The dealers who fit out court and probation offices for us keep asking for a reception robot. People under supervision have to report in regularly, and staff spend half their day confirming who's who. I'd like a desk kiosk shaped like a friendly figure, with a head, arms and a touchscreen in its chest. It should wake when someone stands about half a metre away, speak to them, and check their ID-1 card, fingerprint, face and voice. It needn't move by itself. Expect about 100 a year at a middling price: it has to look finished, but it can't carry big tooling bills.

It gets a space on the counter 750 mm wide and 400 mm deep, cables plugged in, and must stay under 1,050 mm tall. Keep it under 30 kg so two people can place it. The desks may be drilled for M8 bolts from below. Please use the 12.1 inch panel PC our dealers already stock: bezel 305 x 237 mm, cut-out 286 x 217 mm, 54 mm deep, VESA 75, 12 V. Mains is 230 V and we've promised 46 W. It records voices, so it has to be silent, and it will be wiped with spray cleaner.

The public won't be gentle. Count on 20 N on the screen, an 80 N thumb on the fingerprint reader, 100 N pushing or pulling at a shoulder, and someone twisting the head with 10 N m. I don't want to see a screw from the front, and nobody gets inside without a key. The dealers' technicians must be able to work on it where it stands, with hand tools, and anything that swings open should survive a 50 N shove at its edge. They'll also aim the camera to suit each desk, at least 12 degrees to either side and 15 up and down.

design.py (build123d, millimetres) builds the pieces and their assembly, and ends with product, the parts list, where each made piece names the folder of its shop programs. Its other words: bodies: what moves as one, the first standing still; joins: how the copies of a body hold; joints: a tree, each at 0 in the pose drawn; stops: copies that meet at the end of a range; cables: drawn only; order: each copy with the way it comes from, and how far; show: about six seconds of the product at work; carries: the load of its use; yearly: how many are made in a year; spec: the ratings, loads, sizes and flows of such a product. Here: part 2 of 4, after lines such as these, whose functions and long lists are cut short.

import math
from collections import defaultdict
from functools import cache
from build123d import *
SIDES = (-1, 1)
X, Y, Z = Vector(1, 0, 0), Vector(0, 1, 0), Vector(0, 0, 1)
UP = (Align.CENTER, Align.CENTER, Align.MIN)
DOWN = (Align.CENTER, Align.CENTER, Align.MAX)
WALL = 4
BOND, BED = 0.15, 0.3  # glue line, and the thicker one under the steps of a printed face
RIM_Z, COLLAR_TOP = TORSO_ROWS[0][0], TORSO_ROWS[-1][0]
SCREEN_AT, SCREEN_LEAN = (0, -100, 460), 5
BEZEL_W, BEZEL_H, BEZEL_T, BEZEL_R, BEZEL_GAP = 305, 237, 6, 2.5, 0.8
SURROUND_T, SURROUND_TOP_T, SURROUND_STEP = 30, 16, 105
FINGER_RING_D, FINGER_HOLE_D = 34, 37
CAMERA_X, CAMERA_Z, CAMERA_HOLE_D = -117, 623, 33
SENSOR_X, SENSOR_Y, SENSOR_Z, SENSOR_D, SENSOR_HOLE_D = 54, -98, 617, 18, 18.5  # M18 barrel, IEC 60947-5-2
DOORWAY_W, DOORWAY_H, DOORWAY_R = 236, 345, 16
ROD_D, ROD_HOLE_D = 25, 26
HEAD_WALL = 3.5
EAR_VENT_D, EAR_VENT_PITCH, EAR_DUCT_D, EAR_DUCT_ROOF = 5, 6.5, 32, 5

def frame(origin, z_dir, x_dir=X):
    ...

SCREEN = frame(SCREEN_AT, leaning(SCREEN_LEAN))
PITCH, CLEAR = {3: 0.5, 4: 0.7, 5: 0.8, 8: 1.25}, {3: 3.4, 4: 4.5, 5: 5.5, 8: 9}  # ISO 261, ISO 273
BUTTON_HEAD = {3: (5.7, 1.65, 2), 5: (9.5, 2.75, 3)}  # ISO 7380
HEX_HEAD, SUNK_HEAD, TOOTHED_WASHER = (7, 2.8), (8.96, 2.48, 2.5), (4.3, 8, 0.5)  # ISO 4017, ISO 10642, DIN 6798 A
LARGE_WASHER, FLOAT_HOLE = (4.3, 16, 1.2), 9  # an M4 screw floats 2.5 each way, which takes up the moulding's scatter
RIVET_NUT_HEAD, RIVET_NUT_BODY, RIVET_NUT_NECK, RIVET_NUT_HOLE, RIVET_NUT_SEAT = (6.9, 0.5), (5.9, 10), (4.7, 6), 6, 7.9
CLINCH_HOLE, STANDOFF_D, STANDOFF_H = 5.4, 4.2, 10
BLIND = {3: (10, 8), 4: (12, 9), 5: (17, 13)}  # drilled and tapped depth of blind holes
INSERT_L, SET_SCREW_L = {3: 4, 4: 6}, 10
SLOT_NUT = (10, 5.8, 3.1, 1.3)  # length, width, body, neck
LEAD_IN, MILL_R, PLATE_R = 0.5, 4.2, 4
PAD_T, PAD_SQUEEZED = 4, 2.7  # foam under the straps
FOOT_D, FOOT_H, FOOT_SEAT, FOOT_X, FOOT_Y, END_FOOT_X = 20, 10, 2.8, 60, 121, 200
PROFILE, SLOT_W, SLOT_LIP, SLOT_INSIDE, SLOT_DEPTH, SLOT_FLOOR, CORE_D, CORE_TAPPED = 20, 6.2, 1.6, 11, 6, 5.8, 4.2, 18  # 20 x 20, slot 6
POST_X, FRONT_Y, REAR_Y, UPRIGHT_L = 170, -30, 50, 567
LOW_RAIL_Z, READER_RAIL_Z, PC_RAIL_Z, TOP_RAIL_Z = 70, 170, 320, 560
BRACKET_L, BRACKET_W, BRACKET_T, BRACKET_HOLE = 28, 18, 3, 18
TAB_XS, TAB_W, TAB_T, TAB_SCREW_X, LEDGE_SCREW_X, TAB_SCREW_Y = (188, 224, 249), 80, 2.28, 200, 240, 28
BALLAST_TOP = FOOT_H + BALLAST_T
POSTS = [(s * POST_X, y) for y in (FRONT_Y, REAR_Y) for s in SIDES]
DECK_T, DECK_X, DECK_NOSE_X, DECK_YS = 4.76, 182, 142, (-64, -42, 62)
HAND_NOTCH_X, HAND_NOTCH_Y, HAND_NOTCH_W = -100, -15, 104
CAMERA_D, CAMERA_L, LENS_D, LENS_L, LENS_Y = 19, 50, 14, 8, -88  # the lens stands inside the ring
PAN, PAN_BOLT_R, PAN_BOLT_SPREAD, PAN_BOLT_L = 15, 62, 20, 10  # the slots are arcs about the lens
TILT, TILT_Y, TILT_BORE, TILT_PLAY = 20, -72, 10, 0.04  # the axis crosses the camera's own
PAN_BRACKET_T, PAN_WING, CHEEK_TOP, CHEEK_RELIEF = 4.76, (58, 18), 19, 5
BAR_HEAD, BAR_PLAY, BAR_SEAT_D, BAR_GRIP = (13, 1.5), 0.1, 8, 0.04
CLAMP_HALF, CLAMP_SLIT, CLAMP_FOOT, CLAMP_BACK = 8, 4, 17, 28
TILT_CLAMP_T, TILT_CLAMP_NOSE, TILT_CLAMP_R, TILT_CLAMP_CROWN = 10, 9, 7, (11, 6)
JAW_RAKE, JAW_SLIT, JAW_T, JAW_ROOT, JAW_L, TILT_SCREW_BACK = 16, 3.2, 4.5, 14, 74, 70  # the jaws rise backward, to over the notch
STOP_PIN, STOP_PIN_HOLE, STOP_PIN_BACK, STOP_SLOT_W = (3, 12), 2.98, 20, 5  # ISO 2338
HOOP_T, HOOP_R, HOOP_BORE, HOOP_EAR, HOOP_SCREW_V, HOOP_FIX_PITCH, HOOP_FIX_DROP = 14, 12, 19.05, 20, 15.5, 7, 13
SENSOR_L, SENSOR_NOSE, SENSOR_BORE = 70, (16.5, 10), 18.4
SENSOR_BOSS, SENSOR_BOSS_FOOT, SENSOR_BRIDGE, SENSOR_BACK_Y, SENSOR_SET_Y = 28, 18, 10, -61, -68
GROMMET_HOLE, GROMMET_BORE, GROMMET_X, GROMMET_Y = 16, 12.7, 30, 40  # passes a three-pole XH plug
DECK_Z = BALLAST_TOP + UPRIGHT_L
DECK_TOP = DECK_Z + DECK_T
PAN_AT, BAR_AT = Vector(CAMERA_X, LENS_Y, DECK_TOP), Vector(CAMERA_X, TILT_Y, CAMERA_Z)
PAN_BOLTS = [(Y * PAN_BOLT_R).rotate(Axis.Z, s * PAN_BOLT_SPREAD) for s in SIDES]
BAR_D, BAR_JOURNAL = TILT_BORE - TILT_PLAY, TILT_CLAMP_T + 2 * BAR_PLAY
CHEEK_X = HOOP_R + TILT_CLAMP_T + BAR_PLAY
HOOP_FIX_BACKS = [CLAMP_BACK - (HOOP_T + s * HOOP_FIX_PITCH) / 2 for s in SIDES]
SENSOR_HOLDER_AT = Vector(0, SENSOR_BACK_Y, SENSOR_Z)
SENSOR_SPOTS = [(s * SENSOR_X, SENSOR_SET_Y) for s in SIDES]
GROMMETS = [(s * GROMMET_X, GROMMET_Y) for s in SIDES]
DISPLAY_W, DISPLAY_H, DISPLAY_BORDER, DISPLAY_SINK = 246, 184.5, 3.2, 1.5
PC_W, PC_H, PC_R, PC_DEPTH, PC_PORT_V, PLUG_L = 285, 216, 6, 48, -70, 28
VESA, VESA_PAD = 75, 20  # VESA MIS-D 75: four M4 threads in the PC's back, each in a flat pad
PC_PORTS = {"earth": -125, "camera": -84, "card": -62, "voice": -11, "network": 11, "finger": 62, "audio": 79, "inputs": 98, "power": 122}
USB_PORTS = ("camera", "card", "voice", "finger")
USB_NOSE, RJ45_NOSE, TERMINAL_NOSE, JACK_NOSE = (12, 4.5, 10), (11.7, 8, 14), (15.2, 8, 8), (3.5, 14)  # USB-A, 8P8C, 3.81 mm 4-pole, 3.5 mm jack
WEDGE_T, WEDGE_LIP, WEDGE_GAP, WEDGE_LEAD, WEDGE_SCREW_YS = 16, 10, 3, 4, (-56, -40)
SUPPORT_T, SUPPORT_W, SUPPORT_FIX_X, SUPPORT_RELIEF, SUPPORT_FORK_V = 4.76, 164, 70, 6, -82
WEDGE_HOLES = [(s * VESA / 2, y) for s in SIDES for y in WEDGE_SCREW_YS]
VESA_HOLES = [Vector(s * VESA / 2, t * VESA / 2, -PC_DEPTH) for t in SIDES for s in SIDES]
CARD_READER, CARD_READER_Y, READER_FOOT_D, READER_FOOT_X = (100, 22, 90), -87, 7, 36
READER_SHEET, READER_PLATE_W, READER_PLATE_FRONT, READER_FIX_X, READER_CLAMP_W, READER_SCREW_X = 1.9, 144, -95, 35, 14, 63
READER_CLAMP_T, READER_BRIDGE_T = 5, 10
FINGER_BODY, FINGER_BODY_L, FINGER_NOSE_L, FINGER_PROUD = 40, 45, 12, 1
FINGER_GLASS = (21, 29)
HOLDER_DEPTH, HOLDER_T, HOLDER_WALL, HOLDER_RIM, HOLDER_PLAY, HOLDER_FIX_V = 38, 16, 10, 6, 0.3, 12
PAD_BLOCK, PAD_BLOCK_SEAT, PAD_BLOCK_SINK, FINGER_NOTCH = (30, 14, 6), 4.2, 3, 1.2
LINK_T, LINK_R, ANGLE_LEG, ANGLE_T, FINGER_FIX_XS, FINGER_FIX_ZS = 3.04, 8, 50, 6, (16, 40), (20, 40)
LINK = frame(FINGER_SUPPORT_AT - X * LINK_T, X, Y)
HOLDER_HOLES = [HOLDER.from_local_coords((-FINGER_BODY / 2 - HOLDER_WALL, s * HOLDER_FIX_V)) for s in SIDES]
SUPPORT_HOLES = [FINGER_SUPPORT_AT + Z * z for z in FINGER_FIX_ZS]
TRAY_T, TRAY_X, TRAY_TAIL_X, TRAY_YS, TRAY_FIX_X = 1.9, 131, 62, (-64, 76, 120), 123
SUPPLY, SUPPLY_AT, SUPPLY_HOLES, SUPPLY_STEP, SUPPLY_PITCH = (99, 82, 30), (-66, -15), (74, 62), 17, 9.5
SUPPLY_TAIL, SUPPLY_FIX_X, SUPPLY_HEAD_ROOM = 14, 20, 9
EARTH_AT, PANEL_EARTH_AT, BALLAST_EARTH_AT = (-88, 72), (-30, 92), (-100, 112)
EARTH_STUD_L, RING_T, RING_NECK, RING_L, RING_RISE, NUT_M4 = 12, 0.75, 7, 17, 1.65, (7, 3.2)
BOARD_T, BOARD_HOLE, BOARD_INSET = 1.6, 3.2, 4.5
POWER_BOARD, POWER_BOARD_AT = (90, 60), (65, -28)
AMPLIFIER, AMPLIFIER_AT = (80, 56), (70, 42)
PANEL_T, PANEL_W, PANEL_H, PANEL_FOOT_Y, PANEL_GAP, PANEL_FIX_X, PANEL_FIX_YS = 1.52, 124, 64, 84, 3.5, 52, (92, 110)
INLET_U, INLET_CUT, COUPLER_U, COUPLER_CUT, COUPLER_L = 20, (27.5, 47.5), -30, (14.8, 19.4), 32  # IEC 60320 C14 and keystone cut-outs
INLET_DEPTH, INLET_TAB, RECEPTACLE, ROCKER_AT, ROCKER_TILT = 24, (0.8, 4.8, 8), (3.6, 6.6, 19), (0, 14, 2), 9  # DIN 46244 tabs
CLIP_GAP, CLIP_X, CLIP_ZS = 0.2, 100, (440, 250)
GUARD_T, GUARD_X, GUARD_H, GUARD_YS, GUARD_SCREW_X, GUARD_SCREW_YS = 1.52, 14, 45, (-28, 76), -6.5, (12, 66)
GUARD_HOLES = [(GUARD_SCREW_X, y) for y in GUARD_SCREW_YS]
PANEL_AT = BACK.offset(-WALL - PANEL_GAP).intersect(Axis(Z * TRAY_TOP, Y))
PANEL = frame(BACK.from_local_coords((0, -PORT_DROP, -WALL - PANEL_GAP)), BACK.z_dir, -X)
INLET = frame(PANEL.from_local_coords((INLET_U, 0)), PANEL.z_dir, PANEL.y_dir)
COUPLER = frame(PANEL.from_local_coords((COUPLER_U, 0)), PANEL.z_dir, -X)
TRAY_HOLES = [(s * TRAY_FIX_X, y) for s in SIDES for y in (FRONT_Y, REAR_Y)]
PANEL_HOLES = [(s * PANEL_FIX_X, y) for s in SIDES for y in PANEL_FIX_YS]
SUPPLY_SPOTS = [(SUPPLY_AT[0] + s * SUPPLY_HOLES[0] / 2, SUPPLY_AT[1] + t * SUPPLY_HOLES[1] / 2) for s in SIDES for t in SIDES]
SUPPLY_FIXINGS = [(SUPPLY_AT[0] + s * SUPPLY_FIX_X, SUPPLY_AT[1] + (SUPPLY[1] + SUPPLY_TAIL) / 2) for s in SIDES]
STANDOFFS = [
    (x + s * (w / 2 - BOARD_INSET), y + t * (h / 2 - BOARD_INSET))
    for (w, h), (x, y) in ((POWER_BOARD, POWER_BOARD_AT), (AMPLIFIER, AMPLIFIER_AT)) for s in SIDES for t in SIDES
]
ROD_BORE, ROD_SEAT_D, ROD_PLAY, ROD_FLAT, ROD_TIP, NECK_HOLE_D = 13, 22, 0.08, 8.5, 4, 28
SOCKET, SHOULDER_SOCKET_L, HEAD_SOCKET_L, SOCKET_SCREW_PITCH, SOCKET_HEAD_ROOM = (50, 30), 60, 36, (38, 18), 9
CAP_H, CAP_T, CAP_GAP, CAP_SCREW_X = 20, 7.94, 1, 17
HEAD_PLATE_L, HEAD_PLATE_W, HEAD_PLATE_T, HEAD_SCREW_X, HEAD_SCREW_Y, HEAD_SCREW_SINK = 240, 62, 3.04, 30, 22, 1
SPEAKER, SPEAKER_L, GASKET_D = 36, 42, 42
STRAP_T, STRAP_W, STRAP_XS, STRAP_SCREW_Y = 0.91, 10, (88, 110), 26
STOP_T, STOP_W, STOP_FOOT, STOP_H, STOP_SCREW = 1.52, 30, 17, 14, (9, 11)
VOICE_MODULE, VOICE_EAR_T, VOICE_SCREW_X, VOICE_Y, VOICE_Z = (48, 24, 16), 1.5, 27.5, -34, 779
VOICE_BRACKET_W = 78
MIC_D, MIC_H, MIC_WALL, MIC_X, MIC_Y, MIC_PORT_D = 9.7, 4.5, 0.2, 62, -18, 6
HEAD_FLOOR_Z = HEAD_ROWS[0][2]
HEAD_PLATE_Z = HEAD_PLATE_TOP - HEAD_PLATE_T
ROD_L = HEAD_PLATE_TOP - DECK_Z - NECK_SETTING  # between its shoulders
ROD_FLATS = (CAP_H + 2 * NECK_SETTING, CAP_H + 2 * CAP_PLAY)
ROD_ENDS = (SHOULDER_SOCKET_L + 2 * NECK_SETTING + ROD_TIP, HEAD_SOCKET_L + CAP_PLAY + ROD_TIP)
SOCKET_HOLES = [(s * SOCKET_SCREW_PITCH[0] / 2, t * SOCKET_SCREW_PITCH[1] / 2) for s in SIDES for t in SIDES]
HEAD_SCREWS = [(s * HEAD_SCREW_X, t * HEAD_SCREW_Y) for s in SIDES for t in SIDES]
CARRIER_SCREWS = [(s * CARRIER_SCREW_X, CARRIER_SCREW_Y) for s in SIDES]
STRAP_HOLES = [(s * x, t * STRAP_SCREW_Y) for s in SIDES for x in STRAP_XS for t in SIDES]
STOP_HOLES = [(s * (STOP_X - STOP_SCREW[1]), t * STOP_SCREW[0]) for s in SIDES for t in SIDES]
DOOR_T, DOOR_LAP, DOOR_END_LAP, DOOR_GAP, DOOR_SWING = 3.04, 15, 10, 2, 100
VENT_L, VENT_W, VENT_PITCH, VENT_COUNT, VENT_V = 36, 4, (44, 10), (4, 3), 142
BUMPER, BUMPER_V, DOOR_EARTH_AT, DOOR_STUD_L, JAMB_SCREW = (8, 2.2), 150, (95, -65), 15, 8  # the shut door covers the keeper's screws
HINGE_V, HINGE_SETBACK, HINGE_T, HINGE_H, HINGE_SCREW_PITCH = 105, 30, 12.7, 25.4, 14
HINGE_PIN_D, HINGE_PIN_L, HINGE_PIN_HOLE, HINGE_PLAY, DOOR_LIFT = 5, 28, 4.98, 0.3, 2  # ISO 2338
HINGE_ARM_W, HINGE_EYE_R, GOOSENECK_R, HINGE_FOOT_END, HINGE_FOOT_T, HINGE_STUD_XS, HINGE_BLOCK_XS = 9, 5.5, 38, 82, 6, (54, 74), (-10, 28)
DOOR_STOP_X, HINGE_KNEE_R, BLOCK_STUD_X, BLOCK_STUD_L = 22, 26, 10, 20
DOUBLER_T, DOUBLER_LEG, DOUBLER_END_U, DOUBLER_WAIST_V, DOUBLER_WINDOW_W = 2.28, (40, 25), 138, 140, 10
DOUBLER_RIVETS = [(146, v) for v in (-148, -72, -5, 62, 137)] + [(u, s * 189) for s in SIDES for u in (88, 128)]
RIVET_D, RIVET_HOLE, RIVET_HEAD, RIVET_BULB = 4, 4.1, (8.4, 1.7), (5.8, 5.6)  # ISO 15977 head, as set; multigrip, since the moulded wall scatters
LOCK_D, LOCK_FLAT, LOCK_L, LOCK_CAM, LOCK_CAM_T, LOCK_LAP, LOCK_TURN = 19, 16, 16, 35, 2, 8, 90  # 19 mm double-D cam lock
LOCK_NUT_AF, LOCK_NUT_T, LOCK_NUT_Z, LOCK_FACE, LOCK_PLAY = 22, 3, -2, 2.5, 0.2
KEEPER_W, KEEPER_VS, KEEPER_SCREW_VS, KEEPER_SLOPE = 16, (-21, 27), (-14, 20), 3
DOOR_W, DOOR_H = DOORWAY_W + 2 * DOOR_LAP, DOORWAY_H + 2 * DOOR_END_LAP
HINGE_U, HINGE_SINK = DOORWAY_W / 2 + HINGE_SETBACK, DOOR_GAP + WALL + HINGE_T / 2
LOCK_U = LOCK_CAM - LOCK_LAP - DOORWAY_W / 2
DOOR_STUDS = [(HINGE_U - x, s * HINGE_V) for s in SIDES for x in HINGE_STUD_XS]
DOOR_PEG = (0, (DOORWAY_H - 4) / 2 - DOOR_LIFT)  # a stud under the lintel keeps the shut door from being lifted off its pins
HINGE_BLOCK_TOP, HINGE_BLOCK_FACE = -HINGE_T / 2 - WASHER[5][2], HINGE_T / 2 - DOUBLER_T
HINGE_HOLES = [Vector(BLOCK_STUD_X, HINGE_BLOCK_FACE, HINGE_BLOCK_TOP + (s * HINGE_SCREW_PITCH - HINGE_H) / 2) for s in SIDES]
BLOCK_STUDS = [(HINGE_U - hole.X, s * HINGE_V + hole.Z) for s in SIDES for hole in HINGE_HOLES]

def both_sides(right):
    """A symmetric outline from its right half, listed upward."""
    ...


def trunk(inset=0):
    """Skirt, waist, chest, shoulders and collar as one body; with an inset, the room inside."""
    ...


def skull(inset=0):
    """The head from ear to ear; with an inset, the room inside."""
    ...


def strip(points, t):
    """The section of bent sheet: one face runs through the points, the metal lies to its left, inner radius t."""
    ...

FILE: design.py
def make_shell_tab():
    """A step from the top of the ballast down to the ledge of the shell's floor."""
    inner, riser, outer = TAB_XS
    ledge = RIM_Z + WALL
    path = [Vector(p) - (TAB_SCREW_X, BALLAST_TOP) for p in ((inner, BALLAST_TOP), (riser, BALLAST_TOP), (riser, ledge), (outer, ledge))]
    with BuildPart() as part:
        extrude(Plane.XZ * strip(path, TAB_T), amount=TAB_W / 2, both=True)
        with GridLocations(LEDGE_SCREW_X - TAB_SCREW_X, 2 * TAB_SCREW_Y, 2, 2, align=(Align.MIN, Align.CENTER)):
            Hole(CLINCH_HOLE / 2)
    return part.part


def stop_slot(centre, pin_at, pin_d, width, swing):
    """An arc slot whose ends stop a pin after so many degrees each way."""
    reach = swing - math.degrees((width - pin_d) / 2 / pin_at.length)
    with BuildSketch(mode=Mode.PRIVATE) as slot:
        with BuildLine(mode=Mode.PRIVATE):
            arc = CenterArc(centre, pin_at.length, math.degrees(math.atan2(pin_at.Y, pin_at.X)) - reach, 2 * reach)
        SlotArc(arc, width)
    return slot.sketch


def make_shoulder_plate():
    with BuildPart() as part:
        with BuildSketch():
            Polygon(*both_sides(list(zip((DECK_NOSE_X, DECK_X, DECK_X), DECK_YS))), align=None)
            with Locations((HAND_NOTCH_X, HAND_NOTCH_Y)):  # the camera mount, its lead and the driver for its tilt screw pass here
                Rectangle(HAND_NOTCH_W, 2 * DECK_YS[-1], align=(Align.CENTER, Align.MIN), mode=Mode.SUBTRACT)
            fillet(vertices(), PLATE_R)
            Circle(ROD_HOLE_D / 2, mode=Mode.SUBTRACT)
            for bolt in PAN_BOLTS:
                add(stop_slot((PAN_AT.X, PAN_AT.Y), bolt, 4, CLEAR[4], PAN), mode=Mode.SUBTRACT)
        extrude(amount=DECK_T)
        with Locations(*POSTS):
            Hole(CLEAR[5] / 2)
        with Locations(*WEDGE_HOLES, *SOCKET_HOLES):
            Hole(CLEAR[4] / 2)
        with Locations(*GROMMETS):
            Hole(GROMMET_HOLE / 2)
    return part.part


# ---------------------------------------------------------------- Camera and sensors


def blind_hole(d):
    """A tapped hole, with the tap drill running on."""
    drilled, tapped = BLIND[d]
    down = frame((0, 0, 0), -Z)
    return Solid.make_cylinder(d / 2, tapped, down) + Solid.make_cylinder((d - PITCH[d]) / 2, drilled, down)


def make_pan_bracket():
    """Its foot is bolted through the shoulder plate's arc slots; its cheek holds the camera bar at the height of the lens."""
    t, nose, outer = PAN_BRACKET_T, TILT_CLAMP_NOSE, CHEEK_X + PAN_BRACKET_T
    bar = Vector(TILT_Y - LENS_Y, CAMERA_Z - DECK_TOP)
    front, back, heel = DECK_YS[0] - LENS_Y, bar.X + CLAMP_BACK, outer - 2 * t
    wing, wing_front = PAN_WING[0] / 2, back + CHEEK_RELIEF
    with BuildPart() as part:
        with BuildSketch():
            Polygon((0, front), (heel, front), (heel, wing_front), (wing, wing_front), (wing, wing_front + PAN_WING[1]), (-wing, wing_front + PAN_WING[1]), (-wing, wing_front), align=None)
            fillet([v for v in vertices() if abs(v.X) > CHEEK_X], PLATE_R)
        extrude(amount=t)
        extrude(Plane.XZ.offset(-front) * strip([(heel - t, 0), (outer, 0), (outer, 3 * t)], t), amount=back - front, dir=Y)
        with BuildSketch(Plane.YZ.offset(CHEEK_X)):
            Polygon((front, 3 * t), (back, 3 * t), (back, bar.Y + CHEEK_TOP), (front, bar.Y + CHEEK_TOP), (bar.X - nose, bar.Y + t), (bar.X - nose, bar.Y - t), align=None)
            fillet([v for v in vertices() if v.Y > 4 * t], PLATE_R)
            add(stop_slot(bar, X * STOP_PIN_BACK, STOP_PIN[0], STOP_SLOT_W, TILT), mode=Mode.SUBTRACT)
            with Locations(bar):
                Circle(BAR_SEAT_D / 2, mode=Mode.SUBTRACT)
        extrude(amount=t)
        with Locations(*PAN_BOLTS):
            Hole(4 / 2)
    return part.part


def make_camera_bar():
    """A headed stub, pressed into the pan bracket up to its shoulder."""
    with BuildPart() as part:
        Cylinder((BAR_SEAT_D + BAR_GRIP) / 2, PAN_BRACKET_T + LEAD_IN, align=UP)
        chamfer(part.edges().group_by(Axis.Z)[-1], LEAD_IN)
        Cylinder(BAR_D / 2, BAR_JOURNAL, align=DOWN)
        with Locations(Z * -BAR_JOURNAL):
            Cylinder(BAR_HEAD[0] / 2, BAR_HEAD[1], align=DOWN)
    return part.part


def on_tilt_clamp(drop, back):
    """A point so far below and behind the bar; the clamp's y runs along its jaws."""
    return Vector(drop, back).rotate(Axis.Z, -JAW_RAKE)


def tilt_clamp_outline():
    nose, (crown, crown_end), jaw, rake = TILT_CLAMP_NOSE, TILT_CLAMP_CROWN, JAW_SLIT / 2 + JAW_T, math.radians(JAW_RAKE)
    brow, throat = (Vector(x, back / math.cos(rake) - x * math.tan(rake)) for x, back in ((-crown, -nose), (jaw, CLAMP_BACK)))
    chin, toe, heel = on_tilt_clamp(TILT_BORE / 2, -nose), on_tilt_clamp(CLAMP_FOOT, CLAMP_BACK - HOOP_T), on_tilt_clamp(CLAMP_FOOT, CLAMP_BACK)
    with BuildSketch(mode=Mode.PRIVATE) as outline:
        Polygon(brow, chin, toe, heel, throat, (jaw, JAW_L), (-jaw, JAW_L), (-jaw, JAW_ROOT), (-crown, crown_end), align=None)
        for corner, radius in ((brow, TILT_CLAMP_R), (chin, TILT_CLAMP_R), (heel, PLATE_R), (throat, MILL_R), ((-jaw, JAW_ROOT), TILT_CLAMP_R)):
            fillet(outline.vertices().sort_by_distance(corner)[0], radius)
    return outline.sketch


def make_tilt_clamp():
    """Its screw faces down and back through the notch at every setting, and the driver in it is the lever that aims the camera. The jaws spring until their tips meet, which limits the squeeze."""
    with BuildPart() as part:
        extrude(tilt_clamp_outline(), amount=TILT_CLAMP_T / 2, both=True)
        with Locations(Z * (TILT_CLAMP_T / 2)):
            CounterSinkHole(TILT_BORE / 2, TILT_BORE / 2 + LEAD_IN, counter_sink_angle=90)
        Box(JAW_SLIT, JAW_L, TILT_CLAMP_T, align=(Align.CENTER, Align.MIN, Align.CENTER), mode=Mode.SUBTRACT)
        for side, d in ((1, CLEAR[3]), (-1, 3)):
            with Locations(frame(Y * TILT_SCREW_BACK, X * side, Y)):
                Cylinder(d / 2, JAW_SLIT + JAW_T, align=UP, mode=Mode.SUBTRACT)
        with Locations(*[on_tilt_clamp(HOOP_FIX_DROP, back) for back in HOOP_FIX_BACKS]):
            Hole(3 / 2)
        with Locations(on_tilt_clamp(0, STOP_PIN_BACK)):
            Hole(STOP_PIN_HOLE / 2)
    return part.part


def camera_hoop_outline():
    with BuildSketch(mode=Mode.PRIVATE) as outline:
        Circle(HOOP_R)
        Rectangle(2 * HOOP_R, CLAMP_FOOT, align=(Align.CENTER, Align.MAX))
        Rectangle(2 * CLAMP_HALF, HOOP_EAR, align=(Align.CENTER, Align.MIN))
        fillet(outline.vertices().filter_by_position(Axis.Y, 1, HOOP_R), MILL_R)
    return outline.sketch


def make_camera_hoop():
    with BuildPart() as part:
        extrude(camera_hoop_outline(), amount=HOOP_T / 2, both=True)
        with Locations(Z * (HOOP_T / 2)):
            CounterSinkHole(HOOP_BORE / 2, HOOP_BORE / 2 + LEAD_IN, counter_sink_angle=90)
        Box(CLAMP_SLIT, HOOP_EAR, HOOP_T, align=(Align.CENTER, Align.MIN, Align.CENTER), mode=Mode.SUBTRACT)
        for side, d in ((-1, CLEAR[3]), (1, 3)):
            with Locations(frame((side * CLAMP_HALF, HOOP_SCREW_V), X * side, Y)):
                Hole(d / 2, CLAMP_HALF)
        with Locations(*[frame((0, -HOOP_FIX_DROP, s * HOOP_FIX_PITCH / 2), X, Y) for s in SIDES]):
            Hole(CLEAR[3] / 2)
    return part.part


def make_sensor_holder():
    """Bonded inside the chest while two 18 mm pins line it up with the shell's holes, so that the sensors go with the shell."""
    with BuildPart() as part:
        with BuildSketch(Plane.XZ):
            Rectangle(2 * SENSOR_X, SENSOR_BRIDGE)
            with Locations(*[(s * SENSOR_X, -SENSOR_BOSS_FOOT) for s in SIDES]):
                RectangleRounded(SENSOR_BOSS, SENSOR_BOSS / 2 + SENSOR_BOSS_FOOT, 2 * PLATE_R, align=(Align.CENTER, Align.MIN))
            with GridLocations(2 * SENSOR_X, 0, 2, 1):
                Circle(SENSOR_BORE / 2, mode=Mode.SUBTRACT)
        extrude(amount=SENSOR_BACK_Y - SENSOR_Y)
        add(Pos(-SENSOR_HOLDER_AT) * trunk(WALL + BOND), mode=Mode.INTERSECT)
        with Locations(*[(x, y - SENSOR_BACK_Y, -SENSOR_BOSS_FOOT) for x, y in SENSOR_SPOTS]):
            Hole(5 / 2, SENSOR_BOSS_FOOT)
    return part.part


# ---------------------------------------------------------------- PC and reader mounts


def beside_pc(v, depth, origin):
    """A point of the PC's side view, as (y, z) from an origin."""
    point = SCREEN.from_local_coords((0, v, -depth)) - origin
    return point.Y, point.Z


def behind_screen(depth, origin):
    """Where the plane so deep behind the screen crosses the height of an origin, as (y, z) from it."""
    y, z = beside_pc(0, depth, origin)
    return Vector(y - z * math.tan(math.radians(SCREEN_LEAN)), 0)


def wedge_outline():
    """Its nose bears on the surround's back and its lip on the PC's, which sets the squeeze of the bezel's gasket."""
    top = Z * DECK_Z
    chin, corner = (Vector(beside_pc(PC_H / 2 + WEDGE_GAP, depth, top)) for depth in (SURROUND_TOP_T, PC_DEPTH))
    toe, heel = (beside_pc((VESA - VESA_PAD) / 2, depth, top) for depth in (PC_DEPTH, PC_DEPTH + WEDGE_LIP))
    nose = behind_screen(SURROUND_TOP_T, top)
    with BuildSketch(mode=Mode.PRIVATE) as outline:
        Polygon(nose, chin, corner, toe, heel, behind_screen(PC_DEPTH + WEDGE_LIP, top), align=None)
        fillet(outline.vertices().sort_by_distance(corner)[0], MILL_R)
        chamfer(outline.vertices().sort_by_distance(nose)[0], WEDGE_LEAD)
    return outline.sketch


WEDGE_LIP_HOLE = frame(beside_pc(VESA / 2, PC_DEPTH + WEDGE_LIP, Z * DECK_Z), X.rotate(Axis.Z, -SCREEN_LEAN), Z)


def make_wedge_block():
    with BuildPart() as part:
        extrude(wedge_outline(), amount=WEDGE_T / 2, both=True)
        with Locations(*[frame(X * y, Y) for y in WEDGE_SCREW_YS]):
            add(blind_hole(4), mode=Mode.SUBTRACT)
        with Locations(WEDGE_LIP_HOLE):
            Hole(FLOAT_HOLE / 2, WEDGE_LIP)
    return part.part


PC_RAIL_TOP = Vector(0, FRONT_Y, PC_RAIL_Z + PROFILE / 2)


def make_inclined_support():
    """A fork that leans with the PC's back, between two noses that bear on the surround's. It needs no setting: the PC floats in its wide holes."""
    t, fork, rear = SUPPORT_T, VESA + VESA_PAD, PROFILE / 2
    nose, knee = behind_screen(SURROUND_T, PC_RAIL_TOP + Z * t), behind_screen(PC_DEPTH, PC_RAIL_TOP)
    pc_back = Plane(Pos(-PC_RAIL_TOP) * SCREEN.offset(-PC_DEPTH).location)
    with BuildPart() as part:
        with BuildSketch():
            with Locations((0, rear)):
                Rectangle(SUPPORT_W, rear - nose.X, align=(Align.CENTER, Align.MAX))
            with Locations((0, knee.X + 3 * t)):
                Rectangle(fork + 2 * SUPPORT_RELIEF, SUPPORT_W, align=(Align.CENTER, Align.MAX), mode=Mode.SUBTRACT)
            fillet(vertices(), t / 2)
        extrude(amount=t)
        extrude(Plane.YZ * strip([beside_pc((VESA_PAD - VESA) / 2, PC_DEPTH, PC_RAIL_TOP), knee, (rear, 0)], t), amount=fork / 2, both=True)
        with BuildSketch(pc_back):
            with Locations((0, SUPPORT_FORK_V)):  # two of the PC's plugs stand in the fork
                RectangleRounded(VESA - VESA_PAD, VESA, PLATE_R, align=(Align.CENTER, Align.MIN))
            with Locations(*[(hole.X, hole.Y) for hole in VESA_HOLES[:2]]):
                Circle(FLOAT_HOLE / 2)
        extrude(amount=-t, mode=Mode.SUBTRACT)
        fillet(part.edges().filter_by(Axis(pc_back.origin, pc_back.z_dir)).group_by(Axis.Z)[-1], PLATE_R)
        with GridLocations(2 * SUPPORT_FIX_X, 0, 2, 1):
            Hole(CLEAR[5] / 2)
    return part.part


def make_reader_plate():
    with BuildPart() as part:
        with BuildSketch():
            with Locations((0, READER_PLATE_FRONT - CARD_READER_Y)):
                RectangleRounded(READER_PLATE_W, FRONT_Y + PROFILE / 2 - READER_PLATE_FRONT, PLATE_R, align=(Align.CENTER, Align.MIN))
        extrude(amount=READER_SHEET)
        with GridLocations(2 * READER_SCREW_X, 0, 2, 1):
            Hole(CLINCH_HOLE / 2)
        with GridLocations(2 * READER_FOOT_X, 0, 2, 1):  # the reader's feet locate it
            Hole(READER_FOOT_D / 2 + 0.15)
        with Locations(*[(s * READER_FIX_X, FRONT_Y - CARD_READER_Y) for s in SIDES]):
            Hole(CLEAR[5] / 2)
    return part.part


def make_reader_clamp():
    """A bridge over the reader and its foam pad. It is plastic, since a metal loop would short the reader's antenna."""
    span, height, t = CARD_READER[0] + 1, CARD_READER[2] + PAD_SQUEEZED, READER_CLAMP_T
    with BuildPart() as part:
        with BuildSketch(Plane.XZ):
            Rectangle(READER_PLATE_W - PLATE_R, t, align=(Align.CENTER, Align.MIN))
            Rectangle(span + 2 * t, height + READER_BRIDGE_T, align=(Align.CENTER, Align.MIN))
            fillet(vertices().group_by(Axis.Y)[-1], t)
            fillet(vertices().group_by(Axis.Y)[1], 2)
            Rectangle(span, height, align=(Align.CENTER, Align.MIN), mode=Mode.SUBTRACT)
        extrude(amount=READER_CLAMP_W / 2, both=True)
        with GridLocations(2 * READER_SCREW_X, 0, 2, 1):
            Hole(CLEAR[4] / 2 + 0.25)
    return part.part


def foam_pad(length, width):
    with BuildPart() as part:
        with BuildSketch():
            RectangleRounded(length, width, 2)
        extrude(amount=PAD_T)
    return part.part


def make_reader_pad():
    return foam_pad(CARD_READER[0] - 10, READER_CLAMP_W)


def make_fingerprint_support():
    with BuildPart() as part:
        with BuildSketch():
            Rectangle(ANGLE_LEG, ANGLE_T, align=Align.MIN)
            Rectangle(ANGLE_T, ANGLE_LEG, align=Align.MIN)
        extrude(amount=PROFILE / 2, both=True)
        with Locations(*[frame(X * x, Y) for x in FINGER_FIX_XS]):
            Hole(CLEAR[5] / 2)
        with Locations(*[frame(Y * z, X, Y) for z in FINGER_FIX_ZS]):
            Hole(4 / 2)
    return part.part


def make_fingerprint_link():
    holes = [LINK.to_local_coords(p - X * LINK_T) for p in (*SUPPORT_HOLES, *HOLDER_HOLES[::-1])]
    with BuildPart() as part:
        with BuildSketch():
            Polygon(*holes, align=None)
            offset(amount=LINK_R)
        extrude(amount=LINK_T)
        with Locations(*holes[:2]):  # the reader is centred in the shell's hole before these screws are tightened
            Hole(FLOAT_HOLE / 2)
        with Locations(*holes[2:]):
            Hole(CLEAR[4] / 2)
    return part.part


def holder_outline():
    width, height = FINGER_BODY + PAD_BLOCK[2] + HOLDER_PLAY, FINGER_BODY + HOLDER_PLAY
    with BuildSketch(mode=Mode.PRIVATE) as outline:
        with Locations(((width - FINGER_BODY) / 2, 0)):
            RectangleRounded(width + 2 * HOLDER_WALL, height + 2 * HOLDER_RIM, PLATE_R)
            RectangleRounded(width, height, MILL_R, mode=Mode.SUBTRACT)
    return outline.sketch


def make_fingerprint_holder():
    with BuildPart() as part:
        extrude(holder_outline(), amount=HOLDER_T / 2, both=True)
        left, *_, right = part.faces().filter_by(Axis.X).sort_by(Axis.X)
        with Locations(frame(right.center(), X, Y), *[frame(left.center() + Y * (s * HOLDER_FIX_V), -X, Y) for s in SIDES]):
            Hole(4 / 2, HOLDER_WALL + 1)
    return part.part


def make_pad_block():
    """The side bolt's tip sits in its hole and presses it on the reader."""
    with BuildPart() as part:
        Box(*PAD_BLOCK, align=DOWN)
        Hole(PAD_BLOCK_SEAT / 2, PAD_BLOCK_SINK)
    return part.part


# ---------------------------------------------------------------- Electrics


def make_gear_tray():
    with BuildPart() as part:
        with BuildSketch():
            Polygon(*both_sides(list(zip((TRAY_X, TRAY_X, TRAY_TAIL_X), TRAY_YS))), align=None)
            fillet(vertices(), PLATE_R)
        extrude(amount=TRAY_T)
        for spots, d in ((TRAY_HOLES, CLEAR[5]), (SUPPLY_SPOTS, SUPPLY_HEAD_ROOM), (STANDOFFS, STANDOFF_D), (PANEL_HOLES + SUPPLY_FIXINGS + GUARD_HOLES, CLINCH_HOLE), ([EARTH_AT], 4)):
            with Locations(*spots):
                Hole(d / 2)
    return part.part


def make_supply_plate():
    """The supply is screwed to it from below, and both lift off the tray after two screws."""
    with BuildPart() as part:
        with BuildSketch():
            with Locations((0, SUPPLY_TAIL / 2)):
                RectangleRounded(SUPPLY[0], SUPPLY[1] + SUPPLY_TAIL, PLATE_R)
        extrude(amount=TRAY_T)
        for spots, d in ((SUPPLY_SPOTS, CLEAR[3]), (SUPPLY_FIXINGS, CLEAR[4])):
            with Locations(*[Vector(spot) - SUPPLY_AT for spot in spots]):
                Hole(d / 2)
    return part.part


def make_mains_guard():
    """An earthed wall between the mains cores and the boards."""
    front, back = GUARD_YS
    with BuildPart() as part:
        extrude(Plane.XZ.offset(-front) * strip([(-GUARD_X, 0), (GUARD_X, 0), (GUARD_X, GUARD_H)], GUARD_T), amount=back - front, dir=Y)
        fillet(part.edges().filter_by(Axis.X).group_by(Axis.Z)[-1], PLATE_R)
        with Locations(*GUARD_HOLES):
            Hole(CLEAR[4] / 2)
    return part.part


def make_port_panel():
    top = PANEL.y_dir * PANEL_H
    with BuildPart() as part:
        extrude(Plane.YZ * strip([(PANEL_FOOT_Y - PANEL_AT.Y, 0), (0, 0), (top.Y, top.Z)], PANEL_T), amount=PANEL_W / 2, both=True)
        for mouth, cut in ((INLET, INLET_CUT), (COUPLER, COUPLER_CUT)):
            with Locations(Pos(-PANEL_AT) * mouth.location):
                Box(*cut, 4 * PANEL_T, mode=Mode.SUBTRACT)
        for spots, d in ((PANEL_HOLES, CLEAR[4]), ([PANEL_EARTH_AT], 4)):
            with Locations(*[(x, y - PANEL_AT.Y) for x, y in spots]):
                Hole(d / 2)
    return part.part

def bare_board(width, height):
    with BuildPart() as part:
        Box(width, height, BOARD_T, align=UP)
        with GridLocations(width - 2 * BOARD_INSET, height - 2 * BOARD_INSET, 2, 2):
            Hole(BOARD_HOLE / 2)
    return part.part


def make_power_board():
    return bare_board(*POWER_BOARD)


def make_amplifier_board():
    return bare_board(*AMPLIFIER)


# ---------------------------------------------------------------- Inside the head


def make_neck_rod():
    """A spigot at each end, with a sunk flat for a cap: the lower faces the door, the upper the visor."""
    with BuildPart() as part:
        with Locations(Z * (-ROD_L / 2 - ROD_ENDS[0])):
            Cylinder((ROD_SEAT_D - ROD_PLAY) / 2, ROD_L + sum(ROD_ENDS), align=UP)
        chamfer(part.edges().filter_by(GeomType.CIRCLE), 2 * LEAD_IN)
        Cylinder(ROD_D / 2, ROD_L)
        for s, end, flat in zip(SIDES, ROD_ENDS, ROD_FLATS):
            with Locations(frame((0, -s * ROD_FLAT, s * (ROD_L / 2 + end - ROD_TIP - flat / 2)), Y * -s)):
                Box(ROD_D, flat, ROD_D, align=UP, mode=Mode.SUBTRACT)
        Hole(ROD_BORE / 2)
    return part.part


def cap_holes(length):
    return [frame((s * CAP_SCREW_X, ROD_FLAT - CAP_GAP, length - CAP_H / 2), Y) for s in SIDES]


def rod_socket(length):
    """It stands on its plate. A step at the far end opens the bore to the cap."""
    with BuildPart() as part:
        Box(*SOCKET, length, align=UP)
        with Locations(frame((0, 0, 0), -Z)):
            CounterSinkHole(ROD_SEAT_D / 2, ROD_SEAT_D / 2 + LEAD_IN, counter_sink_angle=90)
        with Locations(*[frame(spot, -Z) for spot in SOCKET_HOLES]):
            add(blind_hole(4), mode=Mode.SUBTRACT)
        with Locations((0, ROD_FLAT - CAP_GAP, length - CAP_H - CAP_GAP)):
            Box(*SOCKET, length, align=(Align.CENTER, Align.MIN, Align.MIN), mode=Mode.SUBTRACT)
        with Locations(*cap_holes(length)):
            add(blind_hole(5), mode=Mode.SUBTRACT)
    return part.part


def make_shoulder_socket():
    """It hangs down far enough for its cap's screws to face the doorway."""
    return rod_socket(SHOULDER_SOCKET_L)


def make_head_socket():
    return rod_socket(HEAD_SOCKET_L)


def make_socket_cap():
    """Screwed down on a flat of the neck rod, it clamps and keys the rod without play."""
    with BuildPart() as part:
        with BuildSketch():
            RectangleRounded(SOCKET[0], CAP_H, PLATE_R)
        extrude(amount=CAP_T)
        with GridLocations(2 * CAP_SCREW_X, 0, 2, 1):
            Hole(CLEAR[5] / 2)
    return part.part


def make_head_plate():
    with BuildPart() as part:
        with BuildSketch():
            RectangleRounded(HEAD_PLATE_L, HEAD_PLATE_W, PLATE_R)
            Circle(ROD_HOLE_D / 2, mode=Mode.SUBTRACT)
        extrude(amount=HEAD_PLATE_T)
        with Locations(*SOCKET_HOLES, *CARRIER_SCREWS):
            Hole(CLEAR[4] / 2)
        with Locations(*STRAP_HOLES, *STOP_HOLES):
            Hole(3 / 2)
        with Locations(*HEAD_SCREWS):
            Hole(CLINCH_HOLE / 2)
    return part.part


def make_stop_plate():
    with BuildPart() as part:
        extrude(Plane.YZ * strip([(-STOP_FOOT, 0), (0, 0), (0, STOP_H)], STOP_T), amount=STOP_W / 2, both=True)
        with Locations(*[(s * STOP_SCREW[0], -STOP_SCREW[1]) for s in SIDES]):
            Hole(CLEAR[3] / 2)
    return part.part


def make_hoop_strap():
    """A hat over a speaker and its foam pad."""
    half = SPEAKER / 2 + 0.2
    with BuildPart() as part:
        path = both_sides([(HEAD_PLATE_W / 2, 0), (half, 0), (half, SPEAKER + PAD_SQUEEZED)])
        extrude(Plane.XZ * strip(path[::-1], STRAP_T), amount=STRAP_W / 2, both=True)
        with GridLocations(2 * STRAP_SCREW_Y, 0, 2, 1):
            Hole(CLEAR[3] / 2 + 0.2)
    return part.part


def make_speaker_pad():
    return foam_pad(STRAP_XS[1] - STRAP_XS[0] + STRAP_W, SPEAKER - 8)


def make_speaker_gasket():
    return make_ring(EAR_DUCT_D, GASKET_D, PAD_T)


def make_voice_bracket():
    """A pedestal round the neck rod, bedded on the head's floor, which is bolted through it to the head plate. Its front carries the voiceprint module."""
    with BuildPart() as part:
        with BuildSketch():
            RectangleRounded(VOICE_BRACKET_W, -2 * VOICE_Y, PLATE_R)
            Circle(NECK_HOLE_D / 2, mode=Mode.SUBTRACT)
            with Locations(*HEAD_SCREWS, *CARRIER_SCREWS):
                Circle(CLEAR[4] / 2 + 0.25, mode=Mode.SUBTRACT)
            with Locations(*SOCKET_HOLES):
                Circle(SOCKET_HEAD_ROOM / 2, mode=Mode.SUBTRACT)
        extrude(amount=HEAD_FLOOR_Z - HEAD_PLATE_Z)
        add(Pos(Z * -HEAD_PLATE_Z) * skull(HEAD_WALL + BED), mode=Mode.INTERSECT)
        with Locations(*[frame((s * VOICE_SCREW_X, VOICE_Y, VOICE_Z - HEAD_PLATE_Z), -Y) for s in SIDES]):
            Hole(4 / 2, INSERT_L[3] + 2)
    return part.part


# ---------------------------------------------------------------- Door


def make_service_door():
    with BuildPart() as part:
        with BuildSketch():
            RectangleRounded(DOOR_W, DOOR_H, DOORWAY_R + DOOR_END_LAP)
            with GridLocations(0, 2 * VENT_V, 1, 2):
                with GridLocations(*VENT_PITCH, *VENT_COUNT):
                    SlotOverall(VENT_L, VENT_W, mode=Mode.SUBTRACT)
        extrude(amount=DOOR_T)
        with BuildSketch():
            with Locations((LOCK_U, 0)):
                Circle(LOCK_D / 2 + 0.1)
                Rectangle(2 * LOCK_D, LOCK_FLAT + 0.2, mode=Mode.INTERSECT)
        extrude(amount=DOOR_T, mode=Mode.SUBTRACT)
        with Locations(*DOOR_STUDS, DOOR_PEG, DOOR_EARTH_AT):
            Hole(4 / 2)
    return part.part


def make_hinge_arm():
    """A gooseneck round the doorway's edge. Its spoke is cranked, and meets the stop pin in the block while it is still clear of the jamb."""
    spoke = -DOOR_SWING - math.degrees(math.asin((HINGE_ARM_W + HINGE_PIN_D) / 2 / DOOR_STOP_X))
    knee, wrist = (X * HINGE_KNEE_R).rotate(Axis.Z, spoke), (X * GOOSENECK_R).rotate(Axis.Z, -DOOR_SWING)
    with BuildPart() as part:
        with BuildSketch():
            with BuildLine(mode=Mode.PRIVATE):
                neck = CenterArc((0, 0), GOOSENECK_R, -DOOR_SWING, 30 + DOOR_SWING)
            SlotArc(neck, HINGE_ARM_W)
            for end in (Vector(), wrist):
                SlotCenterPoint((knee + end) / 2, end, HINGE_ARM_W)
            Circle(HINGE_EYE_R)
            with Locations((GOOSENECK_R, HINGE_SINK)):
                Rectangle(HINGE_FOOT_END - GOOSENECK_R, HINGE_FOOT_T, align=(Align.MIN, Align.MAX))
            split(bisect_by=Plane.XZ.offset(-HINGE_SINK))
        extrude(amount=HINGE_T / 2, both=True)
        Hole((HINGE_PIN_D + HINGE_PLAY) / 2)
        with Locations(*[frame((x, HINGE_SINK), Y) for x in HINGE_STUD_XS]):
            Hole(CLEAR[5] / 2, HINGE_FOOT_T)  # wide, so that the two eyes can be brought in line
    return part.part


def make_hinge_block():
    """Nutted to the doubler; the hinge pin and the door's stop pin are pressed into its top."""
    back, tip = HINGE_BLOCK_XS
    with BuildPart() as part:
        with Locations((back, HINGE_BLOCK_FACE, HINGE_BLOCK_TOP)):
            Box(tip - back, HINGE_T, HINGE_H, align=(Align.MIN, Align.MAX, Align.MAX))
        with Locations((0, 0), (DOOR_STOP_X, 0)):
            Hole(HINGE_PIN_HOLE / 2)
        with Locations(*[frame(hole, Y) for hole in HINGE_HOLES]):
            Hole(CLEAR[4] / 2)
    return part.part


def make_jamb_doubler():
    """Bonded and riveted behind the hinge jamb. It carries both blocks, and spreads a push on the open door over jamb, lintel and sill."""
    reach, width = DOUBLER_LEG
    top, lift = DOORWAY_H / 2 + width, HINGE_T + DOOR_LIFT
    upper = [(HINGE_U - HINGE_BLOCK_XS[0], DOUBLER_WAIST_V), (DOUBLER_END_U, top), (DOORWAY_W / 2 - reach, top)]
    with BuildPart() as part:
        with BuildSketch():
            Polygon(*upper, *[(u, -v) for u, v in upper[::-1]], align=None)
            RectangleRounded(DOORWAY_W, DOORWAY_H, DOORWAY_R, mode=Mode.SUBTRACT)
            fillet(vertices().group_by(Axis.X)[0], PLATE_R)
            with Locations(*[(HINGE_U, s * HINGE_V + lift / 2) for s in SIDES]):  # the arms' eyes turn and lift off in these
                RectangleRounded(DOUBLER_WINDOW_W, lift + HINGE_T + 2 * PLATE_R, PLATE_R, mode=Mode.SUBTRACT)
        extrude(amount=DOUBLER_T)
        for spots, d in ((DOUBLER_RIVETS, RIVET_HOLE), (BLOCK_STUDS, 4)):
            with Locations(*spots):
                Hole(d / 2)
    return part.part


def make_lock_keeper():
    """A ramp behind the doorway's edge, on which the cam draws the door shut however thick the wall came out."""
    grip, slope = LOCK_L + LOCK_PLAY - DOOR_T - DOOR_GAP - WALL, math.tan(math.radians(KEEPER_SLOPE))
    with BuildPart() as part:
        with BuildSketch(Plane.YZ):
            Polygon(*[(v, (v + LOCK_FLAT / 2) * slope - grip) for v in KEEPER_VS], *[(v, 0) for v in KEEPER_VS[::-1]], align=None)
        extrude(amount=KEEPER_W)
        with Locations(*[(JAMB_SCREW, v) for v in KEEPER_SCREW_VS]):
            Hole(5 / 2)
    return part.part


# ---------------------------------------------------------------- Bought fasteners


def key_socket(across, top, depth):
    with BuildPart() as part:
        with BuildSketch(Plane.XY.offset(top)):
            RegularPolygon(across / 2, 6, major_radius=False)
        extrude(amount=-depth)
    return part.part


def make_screw(heads, d, length):
    across, height, key = heads[d]
    with BuildPart() as part:
        Cylinder(across / 2, height, align=UP)
        fillet(part.edges().group_by(Axis.Z)[-1], height * (0.85 if heads is BUTTON_HEAD else 0.1))
        Cylinder(d / 2, length, align=DOWN)
        chamfer(part.edges().group_by(Axis.Z)[0], 0.12 * d)
        add(key_socket(key, height, 0.55 * height), mode=Mode.SUBTRACT)
    return part.part


def make_countersunk_screw(length):
    across, height, key = SUNK_HEAD
    with BuildPart() as part:
        Cylinder(4 / 2, length, align=DOWN)
        chamfer(part.edges().group_by(Axis.Z)[0], 0.4)
        Cone(4 / 2, across / 2, height, align=DOWN)
        add(key_socket(key, 0, 0.7 * height), mode=Mode.SUBTRACT)
    return part.part


def make_set_screw():
    with BuildPart() as part:
        Cylinder(4 / 2, SET_SCREW_L, align=DOWN)
        chamfer(part.edges().group_by(Axis.Z)[0], LEAD_IN)
        add(key_socket(2, 0, 2), mode=Mode.SUBTRACT)
    return part.part


def make_ring(bore, outside, height, align=UP):
    """Washers, inserts and standoffs."""
    with BuildPart() as part:
        Cylinder(outside / 2, height, align=align)
        Hole(bore / 2)
    return part.part


def make_toothed_washer():
    with BuildPart() as part:
        add(make_ring(*TOOTHED_WASHER))
        with PolarLocations(TOOTHED_WASHER[1] / 2, 11):
            Box(2, 0.5, 2, mode=Mode.SUBTRACT)
    return part.part


def make_pin(d, length):
    with BuildPart() as part:
        Cylinder(d / 2, length, align=UP)
    return part.part


def make_dowel(d, length):
    with BuildPart() as part:
        Cylinder(d / 2, length, align=UP)
        chamfer(part.edges().filter_by(GeomType.CIRCLE), d / 10)
    return part.part


def make_nut(d, across, height):
    with BuildPart() as part:
        with BuildSketch():
            RegularPolygon(across / 2, 6, major_radius=False)
        extrude(amount=height)
        Hole(d / 2)
    return part.part


def make_pan_bolt():
    across, height = HEX_HEAD
    with BuildPart() as part:
        Cylinder(4 / 2, PAN_BOLT_L, align=DOWN)
        chamfer(part.edges().group_by(Axis.Z)[0], LEAD_IN)
        add(key_socket(across, height, height))
    return part.part


def make_clinch_nut():
    with BuildPart() as part:
        Cylinder(7.9 / 2, 2, align=UP)
        Cylinder(CLINCH_HOLE / 2, 0.9, align=DOWN)
        Hole(4 / 2)
    return part.part


def make_rivet_nut():
    # Its neck folds to a collar behind the wall when it is set
    with BuildPart() as part:
        Cylinder(RIVET_NUT_HEAD[0] / 2, RIVET_NUT_HEAD[1], align=UP)
        Cylinder(RIVET_NUT_BODY[0] / 2, RIVET_NUT_BODY[1], align=DOWN)
        chamfer(part.edges().group_by(Axis.Z)[0], 0.4)
        with Locations(Z * RIVET_NUT_HEAD[1]):
            CounterBoreHole(4 / 2, RIVET_NUT_NECK[0] / 2, RIVET_NUT_NECK[1])
    return part.part


def make_blind_rivet():
    # As set, in one with the stub of its mandrel
    grip = WALL + DOUBLER_T
    with BuildPart() as part:
        Cylinder(RIVET_HEAD[0] / 2, RIVET_HEAD[1], align=UP)
        fillet(part.edges().group_by(Axis.Z)[-1], 1.2)
        Cylinder(RIVET_D / 2, grip, align=DOWN)
        with Locations(Z * -grip):
            Cone(RIVET_D / 2, RIVET_BULB[0] / 2, RIVET_BULB[1], align=DOWN)
    return part.part


def make_slot_nut():
    length, width, height, neck = SLOT_NUT
    with BuildPart() as part:
        Box(width, length, height, align=DOWN)
        chamfer(part.edges().filter_by(Axis.X).group_by(Axis.Z)[0], 1)
        Box(width, width, neck, align=UP)
        Hole(5 / 2)
    return part.part


def make_corner_bracket():
    with BuildPart() as part:
        with BuildSketch(Plane.XZ):
            Polygon((0, 0), (BRACKET_L, 0), (BRACKET_L, BRACKET_T), (BRACKET_T, BRACKET_L), (0, BRACKET_L), align=None)
        extrude(amount=BRACKET_W / 2, both=True)
        with Locations((BRACKET_T, 0, BRACKET_T)):
            Box(BRACKET_L, BRACKET_W - 2 * BRACKET_T, BRACKET_L, align=(Align.MIN, Align.CENTER, Align.MIN), mode=Mode.SUBTRACT)
        with Locations(frame(X * BRACKET_HOLE, Z), frame(Z * BRACKET_HOLE, X, Y)):
            Hole(CLEAR[5] / 2)
    return part.part


def make_foot():
    with BuildPart() as part:
        Cone(FOOT_D / 2 - 1.5, FOOT_D / 2, FOOT_H, align=DOWN)
        fillet(part.edges().group_by(Axis.Z)[0], 1.1)
        with Locations(frame(Z * -FOOT_H, -Z)):
            CounterBoreHole(4.3 / 2, 9 / 2, FOOT_H - FOOT_SEAT)
    return part.part


def make_door_bumper():
    across, height = BUMPER
    with BuildPart() as part:
        Cone(across / 2, across / 2 - LEAD_IN, height, align=UP)
        fillet(part.edges().group_by(Axis.Z)[-1], 0.7)
    return part.part


def make_grommet():
    with BuildPart() as part:
        with Locations(Z * DECK_T):
            Cylinder(GROMMET_HOLE / 2 + 1.5, 1.5, align=UP)
            Cylinder(GROMMET_HOLE / 2 - 0.1, DECK_T + 1, align=DOWN)
        with Locations(Z * -0.1):
            Cone(GROMMET_HOLE / 2 - 0.5, GROMMET_HOLE / 2 + 0.35, 3, align=DOWN)
        Hole(GROMMET_BORE / 2)
        with Locations(Z * DECK_T):
            with PolarLocations(0, 2, angular_range=180):
                Box(2 * GROMMET_HOLE, 2, 2 * DECK_T, align=DOWN, mode=Mode.SUBTRACT)
    return part.part


def make_cable_clip(loop_d, width, t, reach, hole_d):
    """The loom runs along y over its origin."""
    r, bend, end, upper = (loop_d + t) / 2, 1 + t / 2, reach + width / 2, 1.5 * t + CLIP_GAP
    fall = math.degrees(math.asin((r + t / 2 - upper - bend) / (r + bend)))
    knee = (r + bend) * math.cos(math.radians(fall))
    with BuildPart() as part:
        with BuildLine(Plane.XZ) as band:
            Line((end, t / 2), (0, t / 2))
            CenterArc((0, r + t / 2), r, -90, -270 - fall)
            CenterArc((knee, upper + bend), bend, 180 - fall, 90 + fall)
            Line((knee, upper), (end, upper))
        with BuildSketch(frame((end, 0, t / 2), -X, Y)):
            Rectangle(width, t)
        sweep(path=band.line)
        with Locations(X * reach):
            Hole(hole_d / 2)
        fillet(part.edges().filter_by(Axis.Z).group_by(Axis.X)[-1], 0.4 * width)
    return part.part


def make_ring_terminal():
    with BuildPart() as part:
        with BuildSketch():
            Circle(4)
            Rectangle(RING_NECK - 0.2, 1.7 * RING_RISE, align=(Align.MIN, Align.CENTER))
        extrude(amount=RING_T)
        Hole(4.3 / 2)
        with BuildSketch(frame((RING_NECK - 0.8, 0, RING_RISE), X, Y)):
            Circle(RING_RISE)
            Circle(RING_RISE - RING_T, mode=Mode.SUBTRACT)
        extrude(amount=4.8)
    return part.part


def make_ring_sleeve():
    with BuildPart() as part:
        with BuildSketch(frame((RING_NECK, 0, RING_RISE), X, Y)):
            Circle(RING_RISE + 0.5)
            Circle(RING_RISE + 0.03, mode=Mode.SUBTRACT)
        extrude(amount=RING_L - RING_NECK)
        fillet(part.edges().group_by(Axis.X)[-1].sort_by(SortBy.RADIUS)[-1], 0.2)
    return part.part


def make_tab_receptacle():
    with BuildPart() as part:
        Box(*RECEPTACLE, align=UP)
        fillet(part.edges().filter_by(Axis.Z), 1)
        Box(*INLET_TAB, align=UP, mode=Mode.SUBTRACT)
    return part.part


def make_lock_barrel():
    with BuildPart() as part:
        Cylinder(LOCK_D / 2, LOCK_L, align=DOWN)
        Box(LOCK_D, LOCK_FLAT, 2 * LOCK_L, mode=Mode.INTERSECT)
        Cylinder(LOCK_D / 2 + 2, LOCK_FACE, align=UP)
        chamfer(part.edges().group_by(Axis.Z)[-1], 1)
        Hole(13.1 / 2)
    return part.part


def make_lock_nut():
    with BuildPart() as part:
        with BuildSketch(Plane.XY.offset(LOCK_NUT_Z)):
            RegularPolygon(LOCK_NUT_AF / 2, 6, major_radius=False)
            Circle(LOCK_D / 2 + 0.05, mode=Mode.SUBTRACT)
        extrude(amount=-LOCK_NUT_T)
    return part.part


def make_lock_plug():
    """With its cam and the cam's screw."""
    root = -LOCK_L - LOCK_PLAY
    with BuildPart() as part:
        with Locations(Z * LOCK_FACE):
            Cylinder(13 / 2, LOCK_FACE - root, align=DOWN)
            Box(2.3, 7.8, LOCK_L + 0.5, align=DOWN, mode=Mode.SUBTRACT)
        with BuildSketch(Plane.XY.offset(root)):
            Circle(LOCK_FLAT / 2)
            Rectangle(LOCK_CAM, LOCK_FLAT, align=(Align.MIN, Align.CENTER))
        extrude(amount=-LOCK_CAM_T)
        fillet(part.edges().filter_by(Axis.Z).group_by(Axis.X)[-1], 3)
        add(key_socket(8, root - LOCK_CAM_T, 3.5))
    return part.part


# ---------------------------------------------------------------- Bought units


def make_pc_bezel():
    with BuildPart() as part:
        with BuildSketch():
            RectangleRounded(BEZEL_W, BEZEL_H, BEZEL_R)
            RectangleRounded(DISPLAY_W + 2 * DISPLAY_BORDER, DISPLAY_H + 2 * DISPLAY_BORDER, BEZEL_R, mode=Mode.SUBTRACT)
        extrude(amount=-BEZEL_T)
        chamfer(part.faces().sort_by(Axis.Z)[-1].edges(), LEAD_IN)
    return part.part


def make_pc_screen():
    with BuildPart() as part:
        with Locations(Z * -DISPLAY_SINK):
            Box(DISPLAY_W, DISPLAY_H, DISPLAY_SINK / 2, align=UP)
    return part.part


PC_THREADS = [  # M4: mouth, way in
    *[(hole, Z) for hole in VESA_HOLES],
    (Vector(PC_PORTS["earth"], PC_PORT_V, -PC_DEPTH), Z),
]
PC_THREAD_L = 11


def make_pc_case():
    sockets = {**dict.fromkeys(USB_PORTS, USB_NOSE), "network": RJ45_NOSE, "inputs": TERMINAL_NOSE, "power": TERMINAL_NOSE}
    with BuildPart() as part:
        with BuildSketch(Plane.XY.offset(-BEZEL_T)):
            RectangleRounded(PC_W, PC_H, PC_R)
        extrude(amount=BEZEL_T - PC_DEPTH)
        fillet(part.edges().group_by(Axis.Z)[0], 5)
        with BuildSketch(Plane.XY.offset(-BEZEL_T)):
            RectangleRounded(DISPLAY_W + 2 * DISPLAY_BORDER, DISPLAY_H + 2 * DISPLAY_BORDER, BEZEL_R)
        extrude(amount=BEZEL_T - DISPLAY_SINK)
        with Locations(*[(x, 15, -PC_DEPTH) for x in (-VESA - 3, 0, VESA + 3)]):  # cooling fins, in three banks beside the pads
            with GridLocations(8.5, 0, 6, 1):
                Box(3, 110, 6, align=DOWN)
        for port, nose in sockets.items():
            with Locations((PC_PORTS[port], PC_PORT_V, -PC_DEPTH)):
                Box(*nose, align=UP, mode=Mode.SUBTRACT)
        with Locations((PC_PORTS["audio"], PC_PORT_V, -PC_DEPTH)):
            Hole(JACK_NOSE[0] / 2, JACK_NOSE[1])
        with Locations(*[frame(mouth, way) for mouth, way in PC_THREADS]):
            Hole(4 / 2, PC_THREAD_L)
    return part.part


def make_plug(nose):
    with BuildPart() as part:
        with BuildSketch():
            RectangleRounded(nose[0] + 4, nose[1] + 4, 2)
        extrude(amount=PLUG_L - 9)
        Cone(3.6, 2.8, PLUG_L, align=UP)
        Box(*nose, align=DOWN)
    return part.part


def make_jack_plug():
    with BuildPart() as part:
        Cone(4.5, 2.8, PLUG_L, align=UP)
        Cylinder(JACK_NOSE[0] / 2, JACK_NOSE[1], align=DOWN)
    return part.part


def make_camera():
    with BuildPart() as part:
        with Locations(Z * -LENS_L):
            Cylinder(CAMERA_D / 2, CAMERA_L - LENS_L, align=DOWN)
        chamfer(part.edges().filter_by(GeomType.CIRCLE), LEAD_IN)
        Cylinder(LENS_D / 2, LENS_L, align=DOWN)
        Cone(3, LENS_D / 2 - 1, 2, align=DOWN, mode=Mode.SUBTRACT)
        with Locations(Z * -4.5):  # lens
            Sphere(3.5)
    return part.part


def make_infrared_sensor():
    with BuildPart() as part:
        with Locations(Z * -SENSOR_NOSE[1]):
            Cylinder(SENSOR_D / 2, SENSOR_L - SENSOR_NOSE[1], align=DOWN)
        chamfer(part.edges().filter_by(GeomType.CIRCLE), LEAD_IN)
        Cylinder(SENSOR_NOSE[0] / 2, SENSOR_NOSE[1], align=DOWN)
        with GridLocations(7.5, 0, 2, 1):  # sender and receiver
            Hole(3, LEAD_IN)
    return part.part


def make_card_reader():
    with BuildPart() as part:
        Box(*CARD_READER, align=UP)
        fillet(part.edges().filter_by(Axis.Y), 3)
        with GridLocations(2 * READER_FOOT_X, 0, 2, 1):
            Cylinder(READER_FOOT_D / 2, 2, align=DOWN)
    return part.part


def make_fingerprint_reader():
    with BuildPart() as part:
        with BuildSketch(Plane.XY.offset(-FINGER_NOSE_L)):
            RectangleRounded(FINGER_BODY, FINGER_BODY, 5)
        extrude(amount=-FINGER_BODY_L)
        with Locations((FINGER_BODY / 2, 0, -HOLDER_DEPTH)):  # mounting notch, in which the pad block lies
            Box(2 * FINGER_NOTCH, FINGER_BODY, PAD_BLOCK[1] + HOLDER_PLAY, mode=Mode.SUBTRACT)
        with BuildSketch():
            Ellipse(FINGER_GLASS[0] / 2, FINGER_GLASS[1] / 2)
        extrude(amount=-FINGER_NOSE_L)
        with BuildSketch():  # dark sleeve round the ring
            Circle(FINGER_HOLE_D / 2 - 0.4)
            Circle(FINGER_RING_D / 2, mode=Mode.SUBTRACT)
        extrude(amount=-FINGER_NOSE_L)
    return part.part


def make_fingerprint_ring():
    with BuildPart() as part:
        with BuildSketch(Plane.XY.offset(FINGER_PROUD)):
            Circle(FINGER_RING_D / 2)
            Ellipse(FINGER_GLASS[0] / 2, FINGER_GLASS[1] / 2, mode=Mode.SUBTRACT)
        extrude(amount=-FINGER_NOSE_L - FINGER_PROUD)
        fillet(part.edges().filter_by(GeomType.CIRCLE).sort_by(Axis.Z)[-1], FINGER_PROUD)
    return part.part


def make_speaker():
    with BuildPart() as part:
        with BuildSketch():
            RectangleRounded(SPEAKER, SPEAKER, 3)
        extrude(amount=-SPEAKER_L)
        Cone(6, SPEAKER / 2 - 2, 4, align=DOWN, mode=Mode.SUBTRACT)
        with Locations(Z * -9):  # dust cap
            Sphere(7)
    return part.part


def make_microphone():
    """The can, with its sound port on top and its rim rolled over the back."""
    with BuildPart() as part:
        Cylinder(MIC_D / 2, MIC_H, align=UP)
        fillet(part.edges().group_by(Axis.Z)[-1], 0.25)
        fillet(part.edges().group_by(Axis.Z)[0], 0.15)
        Cylinder(MIC_D / 2 - 3 * MIC_WALL, MIC_WALL, align=UP, mode=Mode.SUBTRACT)
        with Locations(Z * MIC_WALL):
            Cylinder(MIC_D / 2 - MIC_WALL, MIC_H - 2 * MIC_WALL, align=UP, mode=Mode.SUBTRACT)
        Hole(1.2 / 2)
    return part.part


def make_microphone_back():
    with BuildPart() as part:
        with Locations(Z * MIC_WALL):
            Cylinder(MIC_D / 2 - MIC_WALL, 2 * MIC_WALL, align=UP)
    return part.part
